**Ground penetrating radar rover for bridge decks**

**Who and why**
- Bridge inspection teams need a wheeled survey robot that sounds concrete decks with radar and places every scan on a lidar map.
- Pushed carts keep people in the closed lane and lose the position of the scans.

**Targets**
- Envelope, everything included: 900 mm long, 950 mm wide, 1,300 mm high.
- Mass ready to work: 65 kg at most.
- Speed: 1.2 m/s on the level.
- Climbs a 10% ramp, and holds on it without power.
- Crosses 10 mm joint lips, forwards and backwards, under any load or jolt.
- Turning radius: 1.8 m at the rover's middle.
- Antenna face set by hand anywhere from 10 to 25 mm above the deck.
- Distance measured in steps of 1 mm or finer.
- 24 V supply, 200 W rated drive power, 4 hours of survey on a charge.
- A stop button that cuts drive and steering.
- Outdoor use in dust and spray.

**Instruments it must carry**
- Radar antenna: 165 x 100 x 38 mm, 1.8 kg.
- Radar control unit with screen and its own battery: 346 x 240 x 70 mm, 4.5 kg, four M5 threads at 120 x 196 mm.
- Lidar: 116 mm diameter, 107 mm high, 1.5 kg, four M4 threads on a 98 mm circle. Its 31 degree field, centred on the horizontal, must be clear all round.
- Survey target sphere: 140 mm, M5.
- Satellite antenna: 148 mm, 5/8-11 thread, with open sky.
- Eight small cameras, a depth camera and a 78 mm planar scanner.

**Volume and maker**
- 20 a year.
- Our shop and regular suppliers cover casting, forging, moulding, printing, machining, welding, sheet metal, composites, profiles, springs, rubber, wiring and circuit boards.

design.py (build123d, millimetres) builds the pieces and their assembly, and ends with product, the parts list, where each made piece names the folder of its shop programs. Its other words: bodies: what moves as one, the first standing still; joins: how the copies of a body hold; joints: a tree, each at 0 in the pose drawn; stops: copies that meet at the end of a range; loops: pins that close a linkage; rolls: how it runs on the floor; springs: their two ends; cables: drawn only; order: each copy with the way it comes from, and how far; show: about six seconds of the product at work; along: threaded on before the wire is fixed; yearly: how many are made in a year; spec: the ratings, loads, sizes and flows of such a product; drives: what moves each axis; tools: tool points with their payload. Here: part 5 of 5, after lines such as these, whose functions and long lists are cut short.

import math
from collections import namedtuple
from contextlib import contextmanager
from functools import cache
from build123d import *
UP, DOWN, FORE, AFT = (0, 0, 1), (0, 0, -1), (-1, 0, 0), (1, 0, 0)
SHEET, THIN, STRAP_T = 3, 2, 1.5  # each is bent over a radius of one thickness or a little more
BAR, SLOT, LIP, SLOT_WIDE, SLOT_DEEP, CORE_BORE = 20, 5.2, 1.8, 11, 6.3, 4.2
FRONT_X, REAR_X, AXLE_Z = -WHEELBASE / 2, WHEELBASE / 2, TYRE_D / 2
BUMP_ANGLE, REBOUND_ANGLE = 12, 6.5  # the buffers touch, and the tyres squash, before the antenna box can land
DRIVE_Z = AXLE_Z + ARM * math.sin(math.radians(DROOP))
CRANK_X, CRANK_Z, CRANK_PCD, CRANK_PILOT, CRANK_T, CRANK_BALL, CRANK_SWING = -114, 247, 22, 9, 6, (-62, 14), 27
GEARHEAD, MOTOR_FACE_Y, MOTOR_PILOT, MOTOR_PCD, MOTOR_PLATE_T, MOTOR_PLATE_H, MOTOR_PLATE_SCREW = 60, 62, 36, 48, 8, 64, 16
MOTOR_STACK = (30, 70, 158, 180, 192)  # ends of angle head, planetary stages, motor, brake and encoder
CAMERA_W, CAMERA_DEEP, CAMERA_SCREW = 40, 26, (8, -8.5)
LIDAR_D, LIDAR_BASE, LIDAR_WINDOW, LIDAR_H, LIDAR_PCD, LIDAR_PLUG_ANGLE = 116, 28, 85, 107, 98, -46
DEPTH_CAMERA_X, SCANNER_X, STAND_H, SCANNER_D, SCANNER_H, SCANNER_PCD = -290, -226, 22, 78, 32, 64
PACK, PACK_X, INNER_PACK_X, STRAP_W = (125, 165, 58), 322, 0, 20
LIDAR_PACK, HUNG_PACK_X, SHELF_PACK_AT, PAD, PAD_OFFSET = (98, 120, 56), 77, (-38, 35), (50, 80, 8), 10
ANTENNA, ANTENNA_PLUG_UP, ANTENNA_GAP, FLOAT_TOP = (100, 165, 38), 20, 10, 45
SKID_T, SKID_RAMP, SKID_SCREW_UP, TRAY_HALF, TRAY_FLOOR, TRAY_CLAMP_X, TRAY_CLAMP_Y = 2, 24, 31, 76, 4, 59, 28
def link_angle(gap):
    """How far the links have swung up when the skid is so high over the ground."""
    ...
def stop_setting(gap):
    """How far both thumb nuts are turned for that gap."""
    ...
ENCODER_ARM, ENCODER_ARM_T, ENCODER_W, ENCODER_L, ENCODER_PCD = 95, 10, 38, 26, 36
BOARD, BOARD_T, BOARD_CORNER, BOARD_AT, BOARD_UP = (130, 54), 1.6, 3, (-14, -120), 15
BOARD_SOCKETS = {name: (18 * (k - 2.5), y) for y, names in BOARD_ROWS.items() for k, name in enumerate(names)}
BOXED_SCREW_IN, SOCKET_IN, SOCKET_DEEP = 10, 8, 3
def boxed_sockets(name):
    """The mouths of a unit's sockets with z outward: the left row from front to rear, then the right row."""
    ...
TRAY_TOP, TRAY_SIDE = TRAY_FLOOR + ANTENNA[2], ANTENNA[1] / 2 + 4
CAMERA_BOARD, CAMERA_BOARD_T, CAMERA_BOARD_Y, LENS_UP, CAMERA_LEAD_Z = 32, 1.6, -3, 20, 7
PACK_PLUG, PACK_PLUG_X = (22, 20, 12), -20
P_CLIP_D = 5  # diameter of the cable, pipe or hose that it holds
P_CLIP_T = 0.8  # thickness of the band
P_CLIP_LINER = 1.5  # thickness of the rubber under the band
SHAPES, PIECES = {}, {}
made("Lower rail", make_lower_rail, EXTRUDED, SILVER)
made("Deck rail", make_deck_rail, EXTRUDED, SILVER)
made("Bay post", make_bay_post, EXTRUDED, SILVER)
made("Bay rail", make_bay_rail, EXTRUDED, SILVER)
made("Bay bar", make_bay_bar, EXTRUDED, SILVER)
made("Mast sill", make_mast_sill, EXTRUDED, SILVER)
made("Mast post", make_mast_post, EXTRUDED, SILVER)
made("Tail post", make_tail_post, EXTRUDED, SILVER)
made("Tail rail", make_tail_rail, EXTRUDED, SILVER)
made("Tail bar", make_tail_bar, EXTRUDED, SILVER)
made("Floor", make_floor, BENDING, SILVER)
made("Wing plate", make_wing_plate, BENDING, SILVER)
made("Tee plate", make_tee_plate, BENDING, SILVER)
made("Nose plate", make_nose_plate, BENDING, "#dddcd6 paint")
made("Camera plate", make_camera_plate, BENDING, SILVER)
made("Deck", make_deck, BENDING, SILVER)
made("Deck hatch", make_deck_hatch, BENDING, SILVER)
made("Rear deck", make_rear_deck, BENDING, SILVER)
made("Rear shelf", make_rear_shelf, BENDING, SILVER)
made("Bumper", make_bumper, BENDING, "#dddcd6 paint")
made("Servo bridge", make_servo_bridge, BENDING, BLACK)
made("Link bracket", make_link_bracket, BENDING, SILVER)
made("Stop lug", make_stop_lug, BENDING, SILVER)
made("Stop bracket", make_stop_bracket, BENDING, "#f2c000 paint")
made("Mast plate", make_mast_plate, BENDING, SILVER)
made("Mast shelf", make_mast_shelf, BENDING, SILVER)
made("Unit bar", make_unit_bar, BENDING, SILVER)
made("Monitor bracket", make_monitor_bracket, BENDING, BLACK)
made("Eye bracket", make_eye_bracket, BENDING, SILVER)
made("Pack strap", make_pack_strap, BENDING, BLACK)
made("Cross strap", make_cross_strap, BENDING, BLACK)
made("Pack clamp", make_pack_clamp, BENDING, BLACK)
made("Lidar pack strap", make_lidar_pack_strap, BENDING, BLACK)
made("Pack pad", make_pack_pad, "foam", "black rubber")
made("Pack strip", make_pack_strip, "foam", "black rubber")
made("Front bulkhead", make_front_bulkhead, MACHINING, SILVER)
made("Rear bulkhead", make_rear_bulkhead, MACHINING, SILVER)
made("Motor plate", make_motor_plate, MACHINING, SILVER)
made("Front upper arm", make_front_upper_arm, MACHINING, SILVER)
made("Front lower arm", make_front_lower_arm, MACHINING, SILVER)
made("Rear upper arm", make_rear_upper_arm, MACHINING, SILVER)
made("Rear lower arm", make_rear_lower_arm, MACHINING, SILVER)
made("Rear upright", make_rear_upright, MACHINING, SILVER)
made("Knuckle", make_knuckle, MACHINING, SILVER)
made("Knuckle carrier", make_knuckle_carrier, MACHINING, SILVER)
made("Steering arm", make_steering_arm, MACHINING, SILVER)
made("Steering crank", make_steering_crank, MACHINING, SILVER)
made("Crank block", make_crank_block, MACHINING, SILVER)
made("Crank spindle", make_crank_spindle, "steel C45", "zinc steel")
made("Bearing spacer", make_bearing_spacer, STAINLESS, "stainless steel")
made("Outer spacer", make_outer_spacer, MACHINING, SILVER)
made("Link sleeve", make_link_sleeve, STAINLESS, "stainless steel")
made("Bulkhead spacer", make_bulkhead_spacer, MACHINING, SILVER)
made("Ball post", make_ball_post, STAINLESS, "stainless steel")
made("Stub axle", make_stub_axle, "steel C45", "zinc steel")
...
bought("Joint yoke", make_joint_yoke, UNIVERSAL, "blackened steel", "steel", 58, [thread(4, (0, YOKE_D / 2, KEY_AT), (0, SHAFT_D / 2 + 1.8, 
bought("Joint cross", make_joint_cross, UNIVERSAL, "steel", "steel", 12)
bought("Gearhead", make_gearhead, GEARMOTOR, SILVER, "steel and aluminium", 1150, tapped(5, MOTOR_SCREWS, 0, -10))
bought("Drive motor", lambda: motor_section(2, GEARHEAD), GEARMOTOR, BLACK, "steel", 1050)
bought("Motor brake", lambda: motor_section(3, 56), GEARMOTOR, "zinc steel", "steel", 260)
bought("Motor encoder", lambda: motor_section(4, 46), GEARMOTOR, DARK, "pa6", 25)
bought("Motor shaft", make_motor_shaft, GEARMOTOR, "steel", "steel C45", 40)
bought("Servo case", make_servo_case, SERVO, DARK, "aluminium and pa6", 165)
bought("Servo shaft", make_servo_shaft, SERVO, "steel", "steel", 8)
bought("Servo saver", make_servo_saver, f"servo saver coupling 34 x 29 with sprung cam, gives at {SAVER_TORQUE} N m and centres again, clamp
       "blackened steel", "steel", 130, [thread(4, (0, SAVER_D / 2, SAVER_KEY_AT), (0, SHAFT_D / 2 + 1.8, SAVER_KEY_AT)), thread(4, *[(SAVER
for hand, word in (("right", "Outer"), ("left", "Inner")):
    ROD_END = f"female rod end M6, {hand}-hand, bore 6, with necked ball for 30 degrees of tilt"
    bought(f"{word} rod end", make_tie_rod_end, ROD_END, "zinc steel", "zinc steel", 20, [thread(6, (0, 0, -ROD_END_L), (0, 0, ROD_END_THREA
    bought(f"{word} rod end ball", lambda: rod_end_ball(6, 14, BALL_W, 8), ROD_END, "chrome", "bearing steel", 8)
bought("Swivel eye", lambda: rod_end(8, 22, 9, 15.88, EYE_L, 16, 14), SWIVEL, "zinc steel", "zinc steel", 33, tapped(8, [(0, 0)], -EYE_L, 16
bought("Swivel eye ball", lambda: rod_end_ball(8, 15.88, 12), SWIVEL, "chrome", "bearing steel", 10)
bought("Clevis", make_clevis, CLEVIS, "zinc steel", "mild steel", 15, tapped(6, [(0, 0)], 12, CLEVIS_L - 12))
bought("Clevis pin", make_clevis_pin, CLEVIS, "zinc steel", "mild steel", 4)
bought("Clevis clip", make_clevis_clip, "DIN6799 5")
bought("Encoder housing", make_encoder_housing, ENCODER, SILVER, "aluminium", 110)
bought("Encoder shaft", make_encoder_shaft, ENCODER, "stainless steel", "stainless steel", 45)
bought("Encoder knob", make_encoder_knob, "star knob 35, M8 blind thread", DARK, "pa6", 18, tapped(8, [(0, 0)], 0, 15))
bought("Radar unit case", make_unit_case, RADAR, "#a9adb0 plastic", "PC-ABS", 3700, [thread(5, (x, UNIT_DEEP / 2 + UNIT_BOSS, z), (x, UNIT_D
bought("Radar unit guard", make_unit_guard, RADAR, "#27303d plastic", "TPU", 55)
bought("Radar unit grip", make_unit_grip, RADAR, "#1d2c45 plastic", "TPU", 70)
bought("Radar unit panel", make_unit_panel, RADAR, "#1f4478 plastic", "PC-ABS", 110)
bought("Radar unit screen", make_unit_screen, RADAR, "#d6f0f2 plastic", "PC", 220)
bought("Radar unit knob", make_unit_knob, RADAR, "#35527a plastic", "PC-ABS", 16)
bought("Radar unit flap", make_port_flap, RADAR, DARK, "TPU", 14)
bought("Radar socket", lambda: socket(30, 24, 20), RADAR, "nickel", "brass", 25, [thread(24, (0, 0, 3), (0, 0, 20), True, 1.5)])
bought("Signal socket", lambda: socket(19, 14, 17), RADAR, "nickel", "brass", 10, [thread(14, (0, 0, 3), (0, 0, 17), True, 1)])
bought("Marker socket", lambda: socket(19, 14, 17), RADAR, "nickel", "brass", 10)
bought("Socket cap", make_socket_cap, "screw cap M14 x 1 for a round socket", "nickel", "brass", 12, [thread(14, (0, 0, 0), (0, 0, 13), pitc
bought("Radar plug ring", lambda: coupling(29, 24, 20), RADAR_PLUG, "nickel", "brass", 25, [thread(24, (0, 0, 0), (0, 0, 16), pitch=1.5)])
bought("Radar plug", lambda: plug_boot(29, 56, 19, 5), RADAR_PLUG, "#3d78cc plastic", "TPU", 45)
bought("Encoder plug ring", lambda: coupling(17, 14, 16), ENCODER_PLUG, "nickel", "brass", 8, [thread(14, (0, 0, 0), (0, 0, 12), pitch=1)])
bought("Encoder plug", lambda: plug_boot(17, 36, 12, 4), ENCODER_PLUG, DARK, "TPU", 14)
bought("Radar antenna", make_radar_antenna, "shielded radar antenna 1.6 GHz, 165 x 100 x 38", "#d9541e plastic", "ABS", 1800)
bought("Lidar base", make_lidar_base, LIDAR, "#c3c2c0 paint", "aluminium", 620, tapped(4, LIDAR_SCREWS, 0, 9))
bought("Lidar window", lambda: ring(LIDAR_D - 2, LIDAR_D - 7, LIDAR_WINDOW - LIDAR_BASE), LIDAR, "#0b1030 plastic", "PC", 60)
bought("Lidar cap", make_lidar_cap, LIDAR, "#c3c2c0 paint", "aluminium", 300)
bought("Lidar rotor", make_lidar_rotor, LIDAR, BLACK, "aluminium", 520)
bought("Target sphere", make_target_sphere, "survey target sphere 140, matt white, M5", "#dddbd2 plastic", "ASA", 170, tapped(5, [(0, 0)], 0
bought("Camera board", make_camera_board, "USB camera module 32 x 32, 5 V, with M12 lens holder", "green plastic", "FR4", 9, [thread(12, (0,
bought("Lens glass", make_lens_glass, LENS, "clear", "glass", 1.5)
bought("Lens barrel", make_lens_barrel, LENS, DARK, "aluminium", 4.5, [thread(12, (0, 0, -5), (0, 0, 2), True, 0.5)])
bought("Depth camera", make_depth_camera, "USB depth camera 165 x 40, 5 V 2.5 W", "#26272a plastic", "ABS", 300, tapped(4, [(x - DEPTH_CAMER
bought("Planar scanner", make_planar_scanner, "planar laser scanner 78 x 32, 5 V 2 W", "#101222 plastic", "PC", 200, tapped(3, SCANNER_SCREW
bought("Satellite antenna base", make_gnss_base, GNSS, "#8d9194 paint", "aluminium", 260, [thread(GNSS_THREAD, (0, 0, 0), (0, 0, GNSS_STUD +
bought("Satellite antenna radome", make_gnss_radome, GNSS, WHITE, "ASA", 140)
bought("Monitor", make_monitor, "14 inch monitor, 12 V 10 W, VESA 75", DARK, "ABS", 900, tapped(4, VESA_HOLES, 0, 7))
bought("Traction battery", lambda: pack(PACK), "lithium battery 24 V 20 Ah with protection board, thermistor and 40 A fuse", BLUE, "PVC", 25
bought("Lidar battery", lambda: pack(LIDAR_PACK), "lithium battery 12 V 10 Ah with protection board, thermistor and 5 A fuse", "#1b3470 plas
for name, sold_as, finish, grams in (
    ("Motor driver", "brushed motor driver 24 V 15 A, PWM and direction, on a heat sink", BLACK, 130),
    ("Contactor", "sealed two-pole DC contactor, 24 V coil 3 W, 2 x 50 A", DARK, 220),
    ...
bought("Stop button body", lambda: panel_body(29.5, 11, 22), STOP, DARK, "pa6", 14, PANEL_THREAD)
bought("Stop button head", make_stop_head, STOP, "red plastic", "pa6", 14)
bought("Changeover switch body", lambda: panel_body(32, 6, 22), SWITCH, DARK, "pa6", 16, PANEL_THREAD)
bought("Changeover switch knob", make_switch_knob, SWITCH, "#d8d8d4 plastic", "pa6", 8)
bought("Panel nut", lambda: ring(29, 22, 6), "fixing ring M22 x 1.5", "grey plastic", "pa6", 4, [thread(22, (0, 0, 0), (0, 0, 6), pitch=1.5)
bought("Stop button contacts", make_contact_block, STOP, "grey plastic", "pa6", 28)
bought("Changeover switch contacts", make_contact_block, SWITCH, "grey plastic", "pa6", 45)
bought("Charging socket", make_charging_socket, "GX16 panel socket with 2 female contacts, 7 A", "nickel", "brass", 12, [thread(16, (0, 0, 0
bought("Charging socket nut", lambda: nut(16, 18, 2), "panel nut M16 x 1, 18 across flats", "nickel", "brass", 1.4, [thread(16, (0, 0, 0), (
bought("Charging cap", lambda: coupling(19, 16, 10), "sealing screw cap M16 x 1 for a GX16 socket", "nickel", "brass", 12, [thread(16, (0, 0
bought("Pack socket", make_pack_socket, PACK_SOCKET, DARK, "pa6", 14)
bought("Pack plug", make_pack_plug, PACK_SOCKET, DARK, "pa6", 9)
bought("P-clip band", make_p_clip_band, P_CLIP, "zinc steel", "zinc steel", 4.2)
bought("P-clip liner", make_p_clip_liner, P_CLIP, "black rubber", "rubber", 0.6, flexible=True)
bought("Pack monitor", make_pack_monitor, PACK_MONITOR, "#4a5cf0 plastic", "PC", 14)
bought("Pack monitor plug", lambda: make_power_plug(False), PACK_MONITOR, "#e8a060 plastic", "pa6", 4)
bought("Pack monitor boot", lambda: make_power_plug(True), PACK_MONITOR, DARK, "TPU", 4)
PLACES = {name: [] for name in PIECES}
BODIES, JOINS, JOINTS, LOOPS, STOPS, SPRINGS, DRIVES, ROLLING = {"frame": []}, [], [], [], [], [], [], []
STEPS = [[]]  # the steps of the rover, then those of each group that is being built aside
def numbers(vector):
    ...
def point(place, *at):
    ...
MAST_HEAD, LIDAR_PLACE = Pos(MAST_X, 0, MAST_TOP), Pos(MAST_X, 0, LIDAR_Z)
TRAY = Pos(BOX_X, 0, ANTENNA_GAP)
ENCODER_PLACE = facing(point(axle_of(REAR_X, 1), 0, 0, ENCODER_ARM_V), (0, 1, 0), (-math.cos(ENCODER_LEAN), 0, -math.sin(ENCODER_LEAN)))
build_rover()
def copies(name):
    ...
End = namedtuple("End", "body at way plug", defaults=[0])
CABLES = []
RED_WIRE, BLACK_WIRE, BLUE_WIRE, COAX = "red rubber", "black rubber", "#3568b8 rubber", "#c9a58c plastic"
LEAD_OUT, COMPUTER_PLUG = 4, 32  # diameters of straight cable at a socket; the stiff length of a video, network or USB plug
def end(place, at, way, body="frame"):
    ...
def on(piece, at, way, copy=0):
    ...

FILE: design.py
def plugged(unit, k, copy=0):
    return end(PLACES[unit][copy] * boxed_sockets(unit)[k], (0, 0, -SOCKET_DEEP), UP)._replace(plug=COMPUTER_PLUG * (unit == "Computer"))


def on_board(name):
    return on("Controller board", (*BOARD_SOCKETS[name], BOARD_T), UP)


def on_motor(part, s):
    along, radius = {"Drive motor": (MOTOR_STACK[2] - 14, GEARHEAD / 2), "Motor brake": (MOTOR_STACK[3] - 11, 28), "Motor encoder": (MOTOR_STACK[4] - 6, 23)}[part]
    return End("frame", Vector(REAR_X - along, s * (MOTOR_FACE_Y - GEARHEAD / 2), DRIVE_Z + radius), Vector(UP))


def on_camera(k):
    return on("Camera board", (0, CAMERA_BOARD_Y + 6, CAMERA_LEAD_Z), (0, 1, 0), k)._replace(plug=CAMERA_DEEP / 2 - CAMERA_BOARD_Y - 6)


def on_pack_connector(piece, pole, copy):
    s = 1 if piece == "Pack plug" else -1
    return on(piece, (PACK_PLUG_X + 5.5 * pole, s * BAR / 2 + PACK_PLUG[1] * (s > 0), SHEET + PACK_PLUG[2] / 2), (0, s, 0), copy)


def on_switch(at, way):
    return on("Changeover switch contacts", at, way)


def in_clip(along):
    """A point on the line through the P-clip."""
    return tuple(point(PLACES["P-clip band"][0], 0, along, P_CLIP_T + P_CLIP_LINER + P_CLIP_D / 2))


def cable(d, finish, first, corners, last):
    """Leaves each socket straight and rounds each corner; a corner may name the body that carries it."""
    bodies = [first.body] * 2 + [corner[3] if len(corner) > 3 else "frame" for corner in corners] + [last.body] * 2
    line = [first.at, first.at + first.way * (first.plug + LEAD_OUT * d), *[Vector(*corner[:3]) for corner in corners], last.at + last.way * (last.plug + LEAD_OUT * d), last.at]
    legs = [b - a for a, b in zip(line, line[1:])]
    room = [LEAD_OUT * d, *[leg.length / 2 for leg in legs[1:-1]], LEAD_OUT * d]
    through = [(first.body, first.at, first.way)]
    for k in range(1, len(legs)):
        before, after, reach = legs[k - 1].normalized(), legs[k].normalized(), min(room[k - 1], room[k])
        half_turn = math.radians(before.get_angle(after)) / 2
        middle = line[k] + (after - before) * (reach / 2 / (1 + math.cos(half_turn)))
        for at, way in ((line[k] - before * reach, before), (middle, (before + after).normalized()), (line[k] + after * reach, after)):
            if (at - through[-1][1]).length > d and (at - last.at).length > d:
                through.append((bodies[k], at, way))
    through.append((last.body, last.at, -last.way))
    CABLES.append({"d": d, "finish": finish, "through": [[body, numbers(at), numbers(way)] for body, at, way in through]})


cable(4.5, RED_WIRE, on("Traction battery", (-PACK[0] / 2, -72, 14), FORE, 1), [], on_pack_connector("Pack plug", 1, 1))
cable(4.5, BLACK_WIRE, on("Traction battery", (-PACK[0] / 2, -62, 46), FORE, 1), [], on_pack_connector("Pack plug", -1, 1))
cable(4.5, RED_WIRE, on_pack_connector("Pack socket", 1, 1), [], on_switch((0, -19, -38), (0, -1, 0)))
cable(4.5, BLACK_WIRE, on_pack_connector("Pack socket", -1, 1), [(157, -11, 235), (165, 25, 319)], plugged("Fuse block", 4))
cable(4.5, RED_WIRE, on("Traction battery", (-45, 45, PACK[2]), UP), [(-38, 62, 256)], on_pack_connector("Pack plug", 1, 0))
cable(4.5, BLACK_WIRE, on("Traction battery", (-25, 45, PACK[2]), UP), [(-15, 62, 245)], on_pack_connector("Pack plug", -1, 0))
cable(4.5, RED_WIRE, on_pack_connector("Pack socket", 1, 0), [(135, 70, 250), (138, -50, 232)], on_switch((-15, -9, -38), FORE))
cable(4.5, BLACK_WIRE, on_pack_connector("Pack socket", -1, 0), [(104, 63, 245), (112, 4, 252), (101, 24, 322)], plugged("Fuse block", 0))
cable(4.5, RED_WIRE, on_switch((0, 19, -38), (0, 1, 0)), [(160, 19, 284), (144, 47, 319)], plugged("Fuse block", 9))
cable(4.5, RED_WIRE, plugged("Fuse block", 8), [(144, 47, 325), (111, -5, 270), (100, 71, 243)], plugged("Contactor", 4))
cable(4, RED_WIRE, plugged("Contactor", 5), [], plugged("Motor driver", 2, 1))
cable(4, RED_WIRE, plugged("Contactor", 2), [(88, 94, 205), (100, -44, 217)], plugged("Motor driver", 2))
cable(4, BLACK_WIRE, plugged("Fuse block", 7), [(153, -38, 333)], plugged("Motor driver", 3, 1))
cable(4, BLACK_WIRE, plugged("Fuse block", 2), [(133, 32, 332), (156, 13, 280), (154, -27, 233), (162, -90, 203)], plugged("Motor driver", 1))
# Charging: each traction pack's plus is reached at its terminal on the changeover switch, each lidar pack at its terminals on the relay
cable(5, BLACK_WIRE, on("Charging socket", (0, 0, -7.5), DOWN), [], plugged("Charge splitter", 2))
cable(4.5, RED_WIRE, plugged("Charge splitter", 3), [(170, -50, 229)], on_switch((6, -10, -46), DOWN))
cable(4.5, RED_WIRE, plugged("Charge splitter", 5), [(175, -35, 218)], on_switch((0, 10, -46), DOWN))
cable(4.5, BLACK_WIRE, plugged("Charge splitter", 0), [(117, 14, 252), (120, 29, 319)], plugged("Fuse block", 3))
cable(4, BLACK_WIRE, plugged("Charge splitter", 1), [(149, 1, 241), (153, 20, 278), (156, 20, 349), (81, 16, 394)], plugged("Lidar charger", 3))
cable(4, RED_WIRE, plugged("Lidar charger", 0), [(-80, 66, 445)], plugged("Lidar relay", 4))
cable(4, RED_WIRE, plugged("Lidar charger", 1), [(-25, 70, 440)], plugged("Lidar relay", 6))
# Motors, brakes, encoders and the stop circuit
cable(6, BLACK_WIRE, plugged("Motor driver", 3), [(143, -71, 212)], on_motor("Drive motor", -1))
cable(6, BLACK_WIRE, plugged("Motor driver", 1, 1), [(143, 71, 212)], on_motor("Drive motor", 1))
cable(3.5, BLACK_WIRE, on_board("left brake"), [(115, -123, 188)], on_motor("Motor brake", -1))
cable(3.5, BLACK_WIRE, on_board("right brake"), [(66, -116, 163), (79, -39, 202)], on_motor("Motor brake", 1))
cable(3.5, BLACK_WIRE, on_board("left encoder"), [(97, -115, 186)], on_motor("Motor encoder", -1))
cable(3.5, BLACK_WIRE, on_board("right encoder"), [(80, -107, 167), (69, -45, 208)], on_motor("Motor encoder", 1))
cable(3.5, BLACK_WIRE, on_board("left driver"), [(61, -133, 167)], plugged("Motor driver", 0))
cable(3.5, BLACK_WIRE, on_board("right driver"), [(68, -109, 155), (100, -30, 211), (100, 48, 202)], plugged("Motor driver", 0, 1))
cable(3.5, BLACK_WIRE, on_board("contactor"), [(65, -120, 154), (95, -16, 218), (72, 109, 217)], plugged("Contactor", 1))
cable(3.5, BLACK_WIRE, on_board("stop"),
      [(36, -120, 160), (104, -98, 166), (187, 0, 245), (216, 0, 245), (216, 0, 330), (165, -25, 450), (160, -15, 560), (140, 0, 660)],
      on("Stop button contacts", (0, -19, -38), (0, -1, 0)))
cable(4, BLACK_WIRE, plugged("Fuse block", 1),
      [(114, 20, 319), (113, 6, 257), (94, -47, 231), (81, -78, 204), (75, -90, 194), (69, -104, 185), (53, -127, 164), (23, -123, 170), (-7, -114, 167)],
      on_board("supply"))
# Steering, by the contactor's second pole
cable(5, BLACK_WIRE, plugged("Fuse block", 6), [(125, 48, 321), (101, 2, 266), (108, 80, 195), (37, 102, 186)], plugged("Contactor", 3))
cable(5, BLACK_WIRE, plugged("Contactor", 0), [], plugged("Steering converter", 3))
cable(4, BLACK_WIRE, plugged("Steering converter", 0), [], on("Servo case", (-15, -20, -10), FORE))
cable(3.5, BLACK_WIRE, on_board("servo"), [(-69, -110, 166), (-86, -68, 164)], on("Servo case", (15, -40, -10), AFT))
# Buffer, converters and radio
cable(5, BLACK_WIRE, plugged("Fuse block", 5), [], plugged("Supply buffer", 1))
cable(4, BLACK_WIRE, plugged("Supply buffer", 2), [], plugged("Converter 12 V", 1))
cable(4, BLACK_WIRE, plugged("Supply buffer", 0), [], plugged("Converter 19 V", 0))
cable(4, BLACK_WIRE, plugged("Supply buffer", 3), [], plugged("Converter 5 V", 1))
cable(4, BLACK_WIRE, plugged("Converter 12 V", 0), [(-41, 18, 308)], plugged("Router", 4))
cable(4, BLACK_WIRE, plugged("Converter 12 V", 3), [], on("Monitor", (0, -85, 0), DOWN))
cable(3.5, BLACK_WIRE, on_board("radio"), [(101, -103, 152), (124, 18, 287), (125, -12, 315)], plugged("Radio receiver", 1))
cable(4, BLACK_WIRE, on_board("computer"),
      [(48, -141, 167), (69, -127, 178), (78, -111, 194), (84, -100, 204), (85, -98, 206), (115, -66, 250), (116, 24, 272), (116, -20, 326), (117, 87, 435)],
      plugged("Computer", 9))
# Computer, network and small sensors
cable(4, BLACK_WIRE, plugged("Converter 19 V", 3), [(79, 89, 377), (106, 103, 500)], plugged("Computer", 8))
cable(5, BLUE_WIRE, plugged("Router", 7), [(101, 83, 465), (115, 111, 505)], plugged("Computer", 7))
cable(5, BLUE_WIRE, plugged("Router", 2), [], plugged("Lidar interface", 0))
cable(4, BLACK_WIRE, plugged("Converter 5 V", 0), [(64, 23, 369), (-55, -43, 446), (-62, -62, 531)], plugged("USB hub", 7))
cable(4, BLACK_WIRE, plugged("USB hub", 9), [], plugged("Computer", 0))
cable(5, BLACK_WIRE, plugged("Computer", 5), [(72, 106, 564)], on("Monitor", (20, 80, 0), DOWN))
cable(3.5, BLACK_WIRE, plugged("Satellite receiver", 0), [(6, 77, 467), (-22, -3, 463), (-77, -44, 486), (-41, -60, 528)], plugged("USB hub", 4))
cable(4, BLACK_WIRE, on("Depth camera", (20, -55, 20), AFT), [(-201, -59, 301), (-128, -59, 318), (-80, -60, 416), (-74, -59, 533)], plugged("USB hub", 5))
cable(3.5, BLACK_WIRE, on("Planar scanner", (SCANNER_D / 2, 0, 6), AFT), [(-136, -22, 321), (-85, -49, 405), (-62, -52, 534), (-45, -80, 542)], plugged("USB hub", 6))
cable(3, COAX, on("Satellite antenna base", (-42, 0, 0), DOWN), [(-188, 30, 417), (3, 80, 458)], plugged("Satellite receiver", 2))
# Cameras: the front four to the hub, the rear four to the computer
cable(3.5, BLACK_WIRE, on_camera(0), [(-8, -86, 837), (-13, -87, 805), (-39, -104, 700), (-54, -108, 600)], plugged("USB hub", 0))
cable(3.5, BLACK_WIRE, on_camera(4), [(-59, -49, 850), (-17, -78, 852), (-14, -82, 800), (-53, -95, 670), (-42, -107, 600)], plugged("USB hub", 1))
cable(3.5, BLACK_WIRE, on_camera(2), [(-7, 84, 837), (-8, 74, 807), (-21, 20, 741), (-63, -76, 658), (-32, -106, 597)], plugged("USB hub", 2))
cable(3.5, BLACK_WIRE, on_camera(6), [(-59, 49, 850), (-17, 78, 852), (-12, 80, 800), (-12, 10, 720), (-5, -97, 628)], plugged("USB hub", 3))
cable(3.5, BLACK_WIRE, on_camera(1), [(53, -81, 836), (61, -88, 567)], plugged("Computer", 1))
cable(3.5, BLACK_WIRE, on_camera(5), [(109, -61, 846), (119, -95, 825), (90, -92, 599)], plugged("Computer", 2))
cable(3.5, BLACK_WIRE, on_camera(3), [(53, 86, 838), (56, 85, 805), (50, 71, 742), (75, -28, 660), (99, -72, 600)], plugged("Computer", 3))
cable(3.5, BLACK_WIRE, on_camera(7), [(102, 44, 848), (63, 76, 852), (61, 76, 742), (104, -29, 658), (118, -71, 599)], plugged("Computer", 4))
# Lidar and its two packs, each through a pole of the relay and its voltage monitor
cable(6, BLACK_WIRE, end(LIDAR_PLACE * Rot(0, 0, LIDAR_PLUG_ANGLE), (LIDAR_D / 2 + 15, 0, 11), AFT),
      [(122, -91, 796), (113, -98, 609), (112, -103, 515), (118, -106, 467)],
      plugged("Lidar interface", 3))
cable(4, BLACK_WIRE, plugged("Converter 12 V", 2), [(-80, 105, 380)], plugged("Lidar relay", 0))
cable(4, BLACK_WIRE, on("Lidar battery", (LIDAR_PACK[0] / 2, 45, 30), AFT, 1),
      [(166, -115, 744), (159, -120, 690), (121, -117, 576), (119, -81, 430), (-34, 66, 440)],
      plugged("Lidar relay", 5))
cable(4, BLACK_WIRE, plugged("Lidar relay", 1), [(-11, 47, 429), (100, -95, 436), (107, -102, 545), (121, -151, 699)], on("Pack monitor boot", (-5, -58, 5.5), (0, -1, 0)))
cable(4, RED_WIRE, on("Pack monitor boot", (5, -58, 5.5), (0, -1, 0)),
      [(140, -167, 695), (110, -136, 592), (105, -96, 474)],
      plugged("Lidar interface", 2))
cable(4, BLACK_WIRE, on("Lidar battery", (30, 48, LIDAR_PACK[2]), UP), [(36, 86, 571), (108, 104, 555), (119, 91, 450), (27, 91, 464)], plugged("Lidar relay", 7))
cable(4, BLACK_WIRE, plugged("Lidar relay", 3), [(19, 102, 467), (98, 79, 426), (119, 94, 514)], on("Pack monitor boot", (-5, -58, 5.5), (0, -1, 0), 1))
cable(4, RED_WIRE, on("Pack monitor boot", (5, -58, 5.5), (0, -1, 0), 1), [(138, -77, 555), (103, -106, 470)], plugged("Lidar interface", 1))
# Radar: control cable, distance encoder and network
cable(8, BLUE_WIRE, on("Radar plug", (0, 0, 92), UP),
      [(6, -172, 754), (-36, -125, 700), (-35, -81, 650), (-66, -62, 546), (-68, -58, 437), (-107, 63, 359), (-112, 70, 240), (-59, 140, 224), (38, 128, 207), (39, 127, 100)],
      end(TRAY, (0, 43, TRAY_TOP + ANTENNA_PLUG_UP), (0, 1, 0), "antenna"))
cable(5, BLACK_WIRE, on("Encoder plug", (0, 0, 65), UP),
      [(-52, -165, 721), (-74, -104, 641), (-70, 20, 591), (-19, 138, 578), (51, 156, 491), in_clip(-38), in_clip(-12), in_clip(12), in_clip(38), (205, 230, 489), (238, 388, 438), (250, 424, 290, "encoder")],
      end(ENCODER_PLACE, (0, ENCODER_W / 2 + 11, ENCODER_ARM_T + 14), (0, 1, 0), "encoder"))
cable(5, BLUE_WIRE, on("Radar unit flap", (14, 0, 10), UP), [(-61, -148, 644), (-65, -135, 480), (-38, -124, 341)], plugged("Router", 1))


if __name__ == "__main__":
    assembly = Compound(children=[
        *copies("Lower rail"),  # Lower rail
        *copies("Deck rail"),  # Deck rail
        *copies("Bay post"),  # Bay post
        *copies("Bay rail"),  # Bay rail
        *copies("Bay bar"),  # Bay bar
        *copies("Mast sill"),  # Mast sill
        *copies("Mast post"),  # Mast post
        *copies("Tail post"),  # Tail post
        *copies("Tail rail"),  # Tail rail
        *copies("Tail bar"),  # Tail bar
        *copies("Floor"),  # Floor
        *copies("Wing plate"),  # Wing plate
        *copies("Tee plate"),  # Tee plate
        *copies("Nose plate"),  # Nose plate
        *copies("Camera plate"),  # Camera plate
        *copies("Deck"),  # Deck
        *copies("Deck hatch"),  # Deck hatch
        *copies("Rear deck"),  # Rear deck
        *copies("Rear shelf"),  # Rear shelf
        *copies("Bumper"),  # Bumper
        *copies("Servo bridge"),  # Servo bridge
        *copies("Link bracket"),  # Link bracket
        *copies("Stop lug"),  # Stop lug
        *copies("Stop bracket"),  # Stop bracket
        *copies("Mast plate"),  # Mast plate
        *copies("Mast shelf"),  # Mast shelf
        *copies("Unit bar"),  # Unit bar
        *copies("Monitor bracket"),  # Monitor bracket
        *copies("Eye bracket"),  # Eye bracket
        *copies("Pack strap"),  # Pack strap
        *copies("Cross strap"),  # Cross strap
        *copies("Pack clamp"),  # Pack clamp
        *copies("Lidar pack strap"),  # Lidar pack strap
        *copies("Pack pad"),  # Pack pad
        *copies("Pack strip"),  # Pack strip
        *copies("Front bulkhead"),  # Front bulkhead
        *copies("Rear bulkhead"),  # Rear bulkhead
        *copies("Motor plate"),  # Motor plate
        *copies("Front upper arm"),  # Front upper arm
        *copies("Front lower arm"),  # Front lower arm
        *copies("Rear upper arm"),  # Rear upper arm
        *copies("Rear lower arm"),  # Rear lower arm
        *copies("Rear upright"),  # Rear upright
        *copies("Knuckle"),  # Knuckle
        *copies("Knuckle carrier"),  # Knuckle carrier
        *copies("Steering arm"),  # Steering arm
        *copies("Steering crank"),  # Steering crank
        *copies("Crank block"),  # Crank block
        *copies("Crank spindle"),  # Crank spindle
        *copies("Bearing spacer"),  # Bearing spacer
        *copies("Outer spacer"),  # Outer spacer
        *copies("Link sleeve"),  # Link sleeve
        *copies("Bulkhead spacer"),  # Bulkhead spacer
        *copies("Ball post"),  # Ball post
        *copies("Stub axle"),  # Stub axle
        *copies("Wheel hub"),  # Wheel hub
        *copies("Half shaft"),  # Half shaft
        *copies("Tie rod"),  # Tie rod
        *copies("Rim half"),  # Rim half
        *copies("Front spring"),  # Front spring
        *copies("Rear spring"),  # Rear spring
        *copies("Lidar riser"),  # Lidar riser
        *copies("Lidar seat"),  # Lidar seat
        *copies("Target plate"),  # Target plate
        *copies("Target foot"),  # Target foot
        *copies("Scanner cap"),  # Scanner cap
        *copies("Antenna post"),  # Antenna post
        *copies("Encoder spindle"),  # Encoder spindle
        *copies("Encoder rod"),  # Encoder rod
        *copies("Encoder arm"),  # Encoder arm
        *copies("Box side"),  # Box side
        *copies("Box end"),  # Box end
        *copies("Box cleat"),  # Box cleat
        *copies("Antenna clamp"),  # Antenna clamp
        *copies("Box hanger"),  # Box hanger
        *copies("Antenna tray"),  # Antenna tray
        *copies("Wear skid"),  # Wear skid
        *copies("Antenna link"),  # Antenna link
        *copies("Camera housing"),  # Camera housing
        *copies("Camera cover"),  # Camera cover
        *copies("Camera gasket"),  # Camera gasket
        *copies("Board hood"),  # Board hood
        *copies("Scanner stand"),  # Scanner stand
        *copies("Encoder adapter"),  # Encoder adapter
        *copies("Controller board"),  # Controller board
        *copies("Screw M3x6, nylon patch"),  # Screw M3x6, nylon patch
        *copies("Screw M3x10, nylon patch"),  # Screw M3x10, nylon patch
        *copies("Screw M3x30, nylon patch"),  # Screw M3x30, nylon patch
        *copies("Screw M3x35, nylon patch"),  # Screw M3x35, nylon patch
        *copies("Screw M4x8, nylon patch"),  # Screw M4x8, nylon patch

        *copies("Screw M4x12, nylon patch"),  # Screw M4x12, nylon patch
        *copies("Screw M4x20, nylon patch"),  # Screw M4x20, nylon patch
        *copies("Screw M4x45, nylon patch"),  # Screw M4x45, nylon patch
        *copies("Screw M5x6, nylon patch"),  # Screw M5x6, nylon patch
        *copies("Screw M5x8, nylon patch"),  # Screw M5x8, nylon patch
        *copies("Screw M5x10, nylon patch"),  # Screw M5x10, nylon patch
        *copies("Screw M5x12, nylon patch"),  # Screw M5x12, nylon patch
        *copies("Screw M5x16, nylon patch"),  # Screw M5x16, nylon patch
        *copies("Screw M5x20, nylon patch"),  # Screw M5x20, nylon patch
        *copies("Screw M5x25, nylon patch"),  # Screw M5x25, nylon patch
        *copies("Screw M5x30, nylon patch"),  # Screw M5x30, nylon patch
        *copies("Screw M5x35, nylon patch"),  # Screw M5x35, nylon patch
        *copies("Screw M5x50, nylon patch"),  # Screw M5x50, nylon patch
        *copies("Screw M5x55, nylon patch"),  # Screw M5x55, nylon patch
        *copies("Screw M6x35"),  # Screw M6x35
        *copies("Screw M6x40, nylon patch"),  # Screw M6x40, nylon patch
        *copies("Screw M6x65, nylon patch"),  # Screw M6x65, nylon patch
        *copies("Screw M8x16, nylon patch"),  # Screw M8x16, nylon patch
        *copies("Sunk screw M4x20, nylon patch"),  # Sunk screw M4x20, nylon patch
        *copies("Sunk screw M5x12, nylon patch"),  # Sunk screw M5x12, nylon patch
        *copies("Sunk screw M5x25, nylon patch"),  # Sunk screw M5x25, nylon patch
        *copies("Button screw M4x8, nylon patch"),  # Button screw M4x8, nylon patch
        *copies("Button screw M4x12, nylon patch"),  # Button screw M4x12, nylon patch
        *copies("Stop stud"),  # Stop stud
        *copies("Stop nut"),  # Stop nut
        *copies("Rim screw, nylon patch"),  # Rim screw, nylon patch
        *copies("Camera screw"),  # Camera screw
        *copies("Camera board screw"),  # Camera board screw
        *copies("Set screw, nylon patch"),  # Set screw, nylon patch
        *copies("Pivot screw"),  # Pivot screw
        *copies("Pivot pin"),  # Pivot pin
        *copies("Long pivot pin"),  # Long pivot pin
        *copies("Damper pin"),  # Damper pin
        *copies("Dowel 4x10"),  # Dowel 4x10
        *copies("Dowel 4x40"),  # Dowel 4x40
        *copies("Dowel 6x40"),  # Dowel 6x40
        *copies("Kingpin screw"),  # Kingpin screw
        *copies("Thumb screw"),  # Thumb screw
        *copies("Axle nut"),  # Axle nut
        *copies("Axle washer"),  # Axle washer
        *copies("Lock nut M5"),  # Lock nut M5
        *copies("Lock nut M6"),  # Lock nut M6
        *copies("Washer M5"),  # Washer M5
        *copies("Shim washer"),  # Shim washer
        *copies("Large washer"),  # Large washer
        *copies("Jam nut"),  # Jam nut
        *copies("Left hand jam nut"),  # Left hand jam nut
        *copies("Adapter sleeve"),  # Adapter sleeve
        *copies("Clinch nut M4"),  # Clinch nut M4
        *copies("Clinch nut M5"),  # Clinch nut M5
        *copies("Insert M5"),  # Insert M5
        *copies("Insert M4"),  # Insert M4
        *copies("Slot nut"),  # Slot nut
        *copies("Corner bracket"),  # Corner bracket
        *copies("Pivot bush"),  # Pivot bush
        *copies("Kingpin bush"),  # Kingpin bush
        *copies("Shaft key"),  # Shaft key
        *copies("Hub key"),  # Hub key
        *copies("Bearing inner ring"),  # Bearing inner ring
        *copies("Bearing outer ring"),  # Bearing outer ring
        *copies("Crank bearing inner ring"),  # Crank bearing inner ring
        *copies("Crank bearing outer ring"),  # Crank bearing outer ring
        *copies("Circlip"),  # Circlip
        *copies("Grommet"),  # Grommet
        *copies("Standoff"),  # Standoff
        *copies("Servo standoff"),  # Servo standoff
        *copies("Stop buffer"),  # Stop buffer
        *copies("Lens seal"),  # Lens seal
        *copies("Hood window"),  # Hood window
        *copies("Tyre"),  # Tyre
        *copies("Inner tube"),  # Inner tube
        *copies("Damper body"),  # Damper body
        *copies("Damper rod"),  # Damper rod
        *copies("Damper seat"),  # Damper seat
        *copies("Joint yoke"),  # Joint yoke
        *copies("Joint cross"),  # Joint cross
        *copies("Gearhead"),  # Gearhead
        *copies("Drive motor"),  # Drive motor
        *copies("Motor brake"),  # Motor brake
        *copies("Motor encoder"),  # Motor encoder
        *copies("Motor shaft"),  # Motor shaft
        *copies("Servo case"),  # Servo case
        *copies("Servo shaft"),  # Servo shaft
        *copies("Servo saver"),  # Servo saver
        *copies("Outer rod end"),  # Outer rod end
        *copies("Outer rod end ball"),  # Outer rod end ball
        *copies("Inner rod end"),  # Inner rod end
        *copies("Inner rod end ball"),  # Inner rod end ball
        *copies("Swivel eye"),  # Swivel eye
        *copies("Swivel eye ball"),  # Swivel eye ball
        *copies("Clevis"),  # Clevis
        *copies("Clevis pin"),  # Clevis pin
        *copies("Clevis clip"),  # Clevis clip
        *copies("Encoder housing"),  # Encoder housing
        *copies("Encoder shaft"),  # Encoder shaft
        *copies("Encoder knob"),  # Encoder knob
        *copies("Radar unit case"),  # Radar unit case
        *copies("Radar unit guard"),  # Radar unit guard
        *copies("Radar unit grip"),  # Radar unit grip
        *copies("Radar unit panel"),  # Radar unit panel
        *copies("Radar unit screen"),  # Radar unit screen
        *copies("Radar unit knob"),  # Radar unit knob
        *copies("Radar unit flap"),  # Radar unit flap
        *copies("Radar socket"),  # Radar socket
        *copies("Signal socket"),  # Signal socket
        *copies("Marker socket"),  # Marker socket
        *copies("Socket cap"),  # Socket cap
        *copies("Radar plug ring"),  # Radar plug ring
        *copies("Radar plug"),  # Radar plug
        *copies("Encoder plug ring"),  # Encoder plug ring
        *copies("Encoder plug"),  # Encoder plug
        *copies("Radar antenna"),  # Radar antenna
        *copies("Lidar base"),  # Lidar base
        *copies("Lidar window"),  # Lidar window
        *copies("Lidar cap"),  # Lidar cap
        *copies("Lidar rotor"),  # Lidar rotor
        *copies("Target sphere"),  # Target sphere
        *copies("Camera board"),  # Camera board
        *copies("Lens glass"),  # Lens glass
        *copies("Lens barrel"),  # Lens barrel
        *copies("Depth camera"),  # Depth camera
        *copies("Planar scanner"),  # Planar scanner
        *copies("Satellite antenna base"),  # Satellite antenna base
        *copies("Satellite antenna radome"),  # Satellite antenna radome
        *copies("Monitor"),  # Monitor
        *copies("Traction battery"),  # Traction battery
        *copies("Lidar battery"),  # Lidar battery
        *copies("Motor driver"),  # Motor driver
        *copies("Contactor"),  # Contactor
        *copies("Fuse block"),  # Fuse block
        *copies("Charge splitter"),  # Charge splitter
        *copies("Supply buffer"),  # Supply buffer
        *copies("Steering converter"),  # Steering converter
        *copies("Converter 12 V"),  # Converter 12 V
        *copies("Converter 19 V"),  # Converter 19 V
        *copies("Converter 5 V"),  # Converter 5 V
        *copies("Router"),  # Router
        *copies("Computer"),  # Computer
        *copies("USB hub"),  # USB hub
        *copies("Satellite receiver"),  # Satellite receiver
        *copies("Lidar interface"),  # Lidar interface
        *copies("Lidar relay"),  # Lidar relay
        *copies("Lidar charger"),  # Lidar charger
        *copies("Radio receiver"),  # Radio receiver
        *copies("Stop button body"),  # Stop button body
        *copies("Stop button head"),  # Stop button head
        *copies("Changeover switch body"),  # Changeover switch body
        *copies("Changeover switch knob"),  # Changeover switch knob
        *copies("Panel nut"),  # Panel nut
        *copies("Stop button contacts"),  # Stop button contacts
        *copies("Changeover switch contacts"),  # Changeover switch contacts
        *copies("Charging socket"),  # Charging socket

        *copies("Charging socket nut"),  # Charging socket nut
        *copies("Charging cap"),  # Charging cap
        *copies("Pack socket"),  # Pack socket
        *copies("Pack plug"),  # Pack plug
        *copies("P-clip band"),  # P-clip band
        *copies("P-clip liner"),  # P-clip liner
        *copies("Pack monitor"),  # Pack monitor
        *copies("Pack monitor plug"),  # Pack monitor plug
        *copies("Pack monitor boot"),  # Pack monitor boot
    ])

product = {
    "name": "Ground penetrating radar inspection rover",
    "yearly": 20,
    "pieces": PIECES,
    "bodies": BODIES,
    "joins": JOINS,
    "joints": JOINTS,
    "loops": LOOPS,
    "stops": STOPS,
    "springs": SPRINGS,
    "drives": DRIVES,
    "rolls": {"along": list(FORE), "wheels": ROLLING},
    "tools": [{"on": "Antenna tray-1", "at": numbers(point(TRAY, 0, 0, TRAY_FLOOR)), "payload_kg": 1.8}],
    # Supply rails
    #   24 V, 30 A    two 20 Ah packs, each on its XT90 plug, one at a time: changeover switch, then the fuse block with its main fuse and return bar
    #   30 V, 5 A     an outside charger, by the deck's capped socket, a 7 A breaker and a blocking diode to each 24 V pack and to the lidar charger; the socket is dead without it
    #   12 V, 2 x 1.5 A  lidar charger: one output to each 12 V pack, on the pack's side of the lidar relay
    #   24 V, 2 x 15 A  fuse block, the contactor's first pole, motor drivers; each motor takes 5.5 A rated and 14 A at its peak
    #   12 V, 8 A     5 A fuse, the contactor's second pole, steering converter: servo (5 A at stall)
    #   24 V, 1.5 A   2 A fuse to the board's "supply" socket: stop loop, contactor coil, brakes and the board's own 5 V 1 A
    #   24 V, 10 A    10 A fuse, buffer: it carries the next three converters (80 W) for 3 s, while the changeover switch passes 0
    #   12 V, 10 A    converter: router, monitor and the lidar relay's coil
    #   19 V, 5 A     converter: computer
    #   5 V, 5 A      converter: USB hub, which feeds four cameras, depth camera, planar scanner and satellite receiver
    #   12 V, 1 A     two 10 Ah packs, the lidar relay's two poles, voltage monitors, lidar interface and lidar; all is off with the changeover switch at 0
    #   The radar unit has its own battery, which also feeds the antenna and the distance encoder.
    # Loads, their drivers or inputs, and their cables
    #   Drive motors      a motor driver each, 6 mm two-core lead; PWM and direction from the sockets "left driver" and "right driver"
    #   Motor brakes      low-side switches at "left brake" and "right brake", 0.25 A each, 3.5 mm leads; they close without current
    #   Motor encoders    5 V and two counter inputs at "left encoder" and "right encoder", 3.5 mm four-core leads
    #   Steering servo    its own driver and potentiometer; 4 mm lead from the steering converter, pulse from "servo"
    #   Stop button       NC contact at "stop", 3.5 mm lead, in series with the coil at "contactor" and both brakes: it cuts both drivers and the servo
    #   Radio receiver    5 V and pulse input at "radio"; the computer's serial line is at "computer"
    #   Lidar             its own rotor motor and angle encoder; 6 mm lead to the lidar interface, Ethernet from there to the router
    #   Cameras           3.5 mm USB leads, the front four to the hub and the rear four to the computer
    #   Depth camera, planar scanner, satellite receiver    USB leads to the hub; 3 mm coaxial lead from the satellite antenna
    #   Radar antenna     19-pin control cable to the radar unit, which has an Ethernet lead to the router
    #   Distance encoder  5 mm lead in a free loop to the P-clip, and on to the radar unit's encoder socket
    # Nothing has a fan.
    "cables": CABLES,
    "order": STEPS[0],
    "show": [
        {"move": {**stop_setting(ANTENNA_GAP + 3), "antenna float": link_angle(ANTENNA_GAP + 3)}, "seconds": 0.5},
        {"move": {"roll": 400, "lidar rotor": 1440}, "seconds": 1.8, "steady": True},
        {"move": {"steering": CRANK_SWING}, "seconds": 0.7},
        {"move": {"steering": -CRANK_SWING}, "seconds": 1},
        {"move": {"steering": 0, "front left suspension": BUMP_ANGLE, "front right suspension": BUMP_ANGLE}, "seconds": 0.6},
        {"move": {"front left suspension": 0, "front right suspension": 0, "antenna float": link_angle(FLOAT_TOP)}, "seconds": 0.6},
        {"move": {"antenna float": link_angle(ANTENNA_GAP + 3), "rear left suspension": BUMP_ANGLE, "rear right suspension": BUMP_ANGLE}, "seconds": 0.6},
        {"move": {"rear left suspension": 0, "rear right suspension": 0, "roll": 800, "lidar rotor": 2880}, "seconds": 1.3},
    ],
    "spec": {"grams": 55000, "volts": 24, "watts": 200, "run_hours": 4, "use": "vehicle, outdoor", "size": [780, None, 1138]},
}
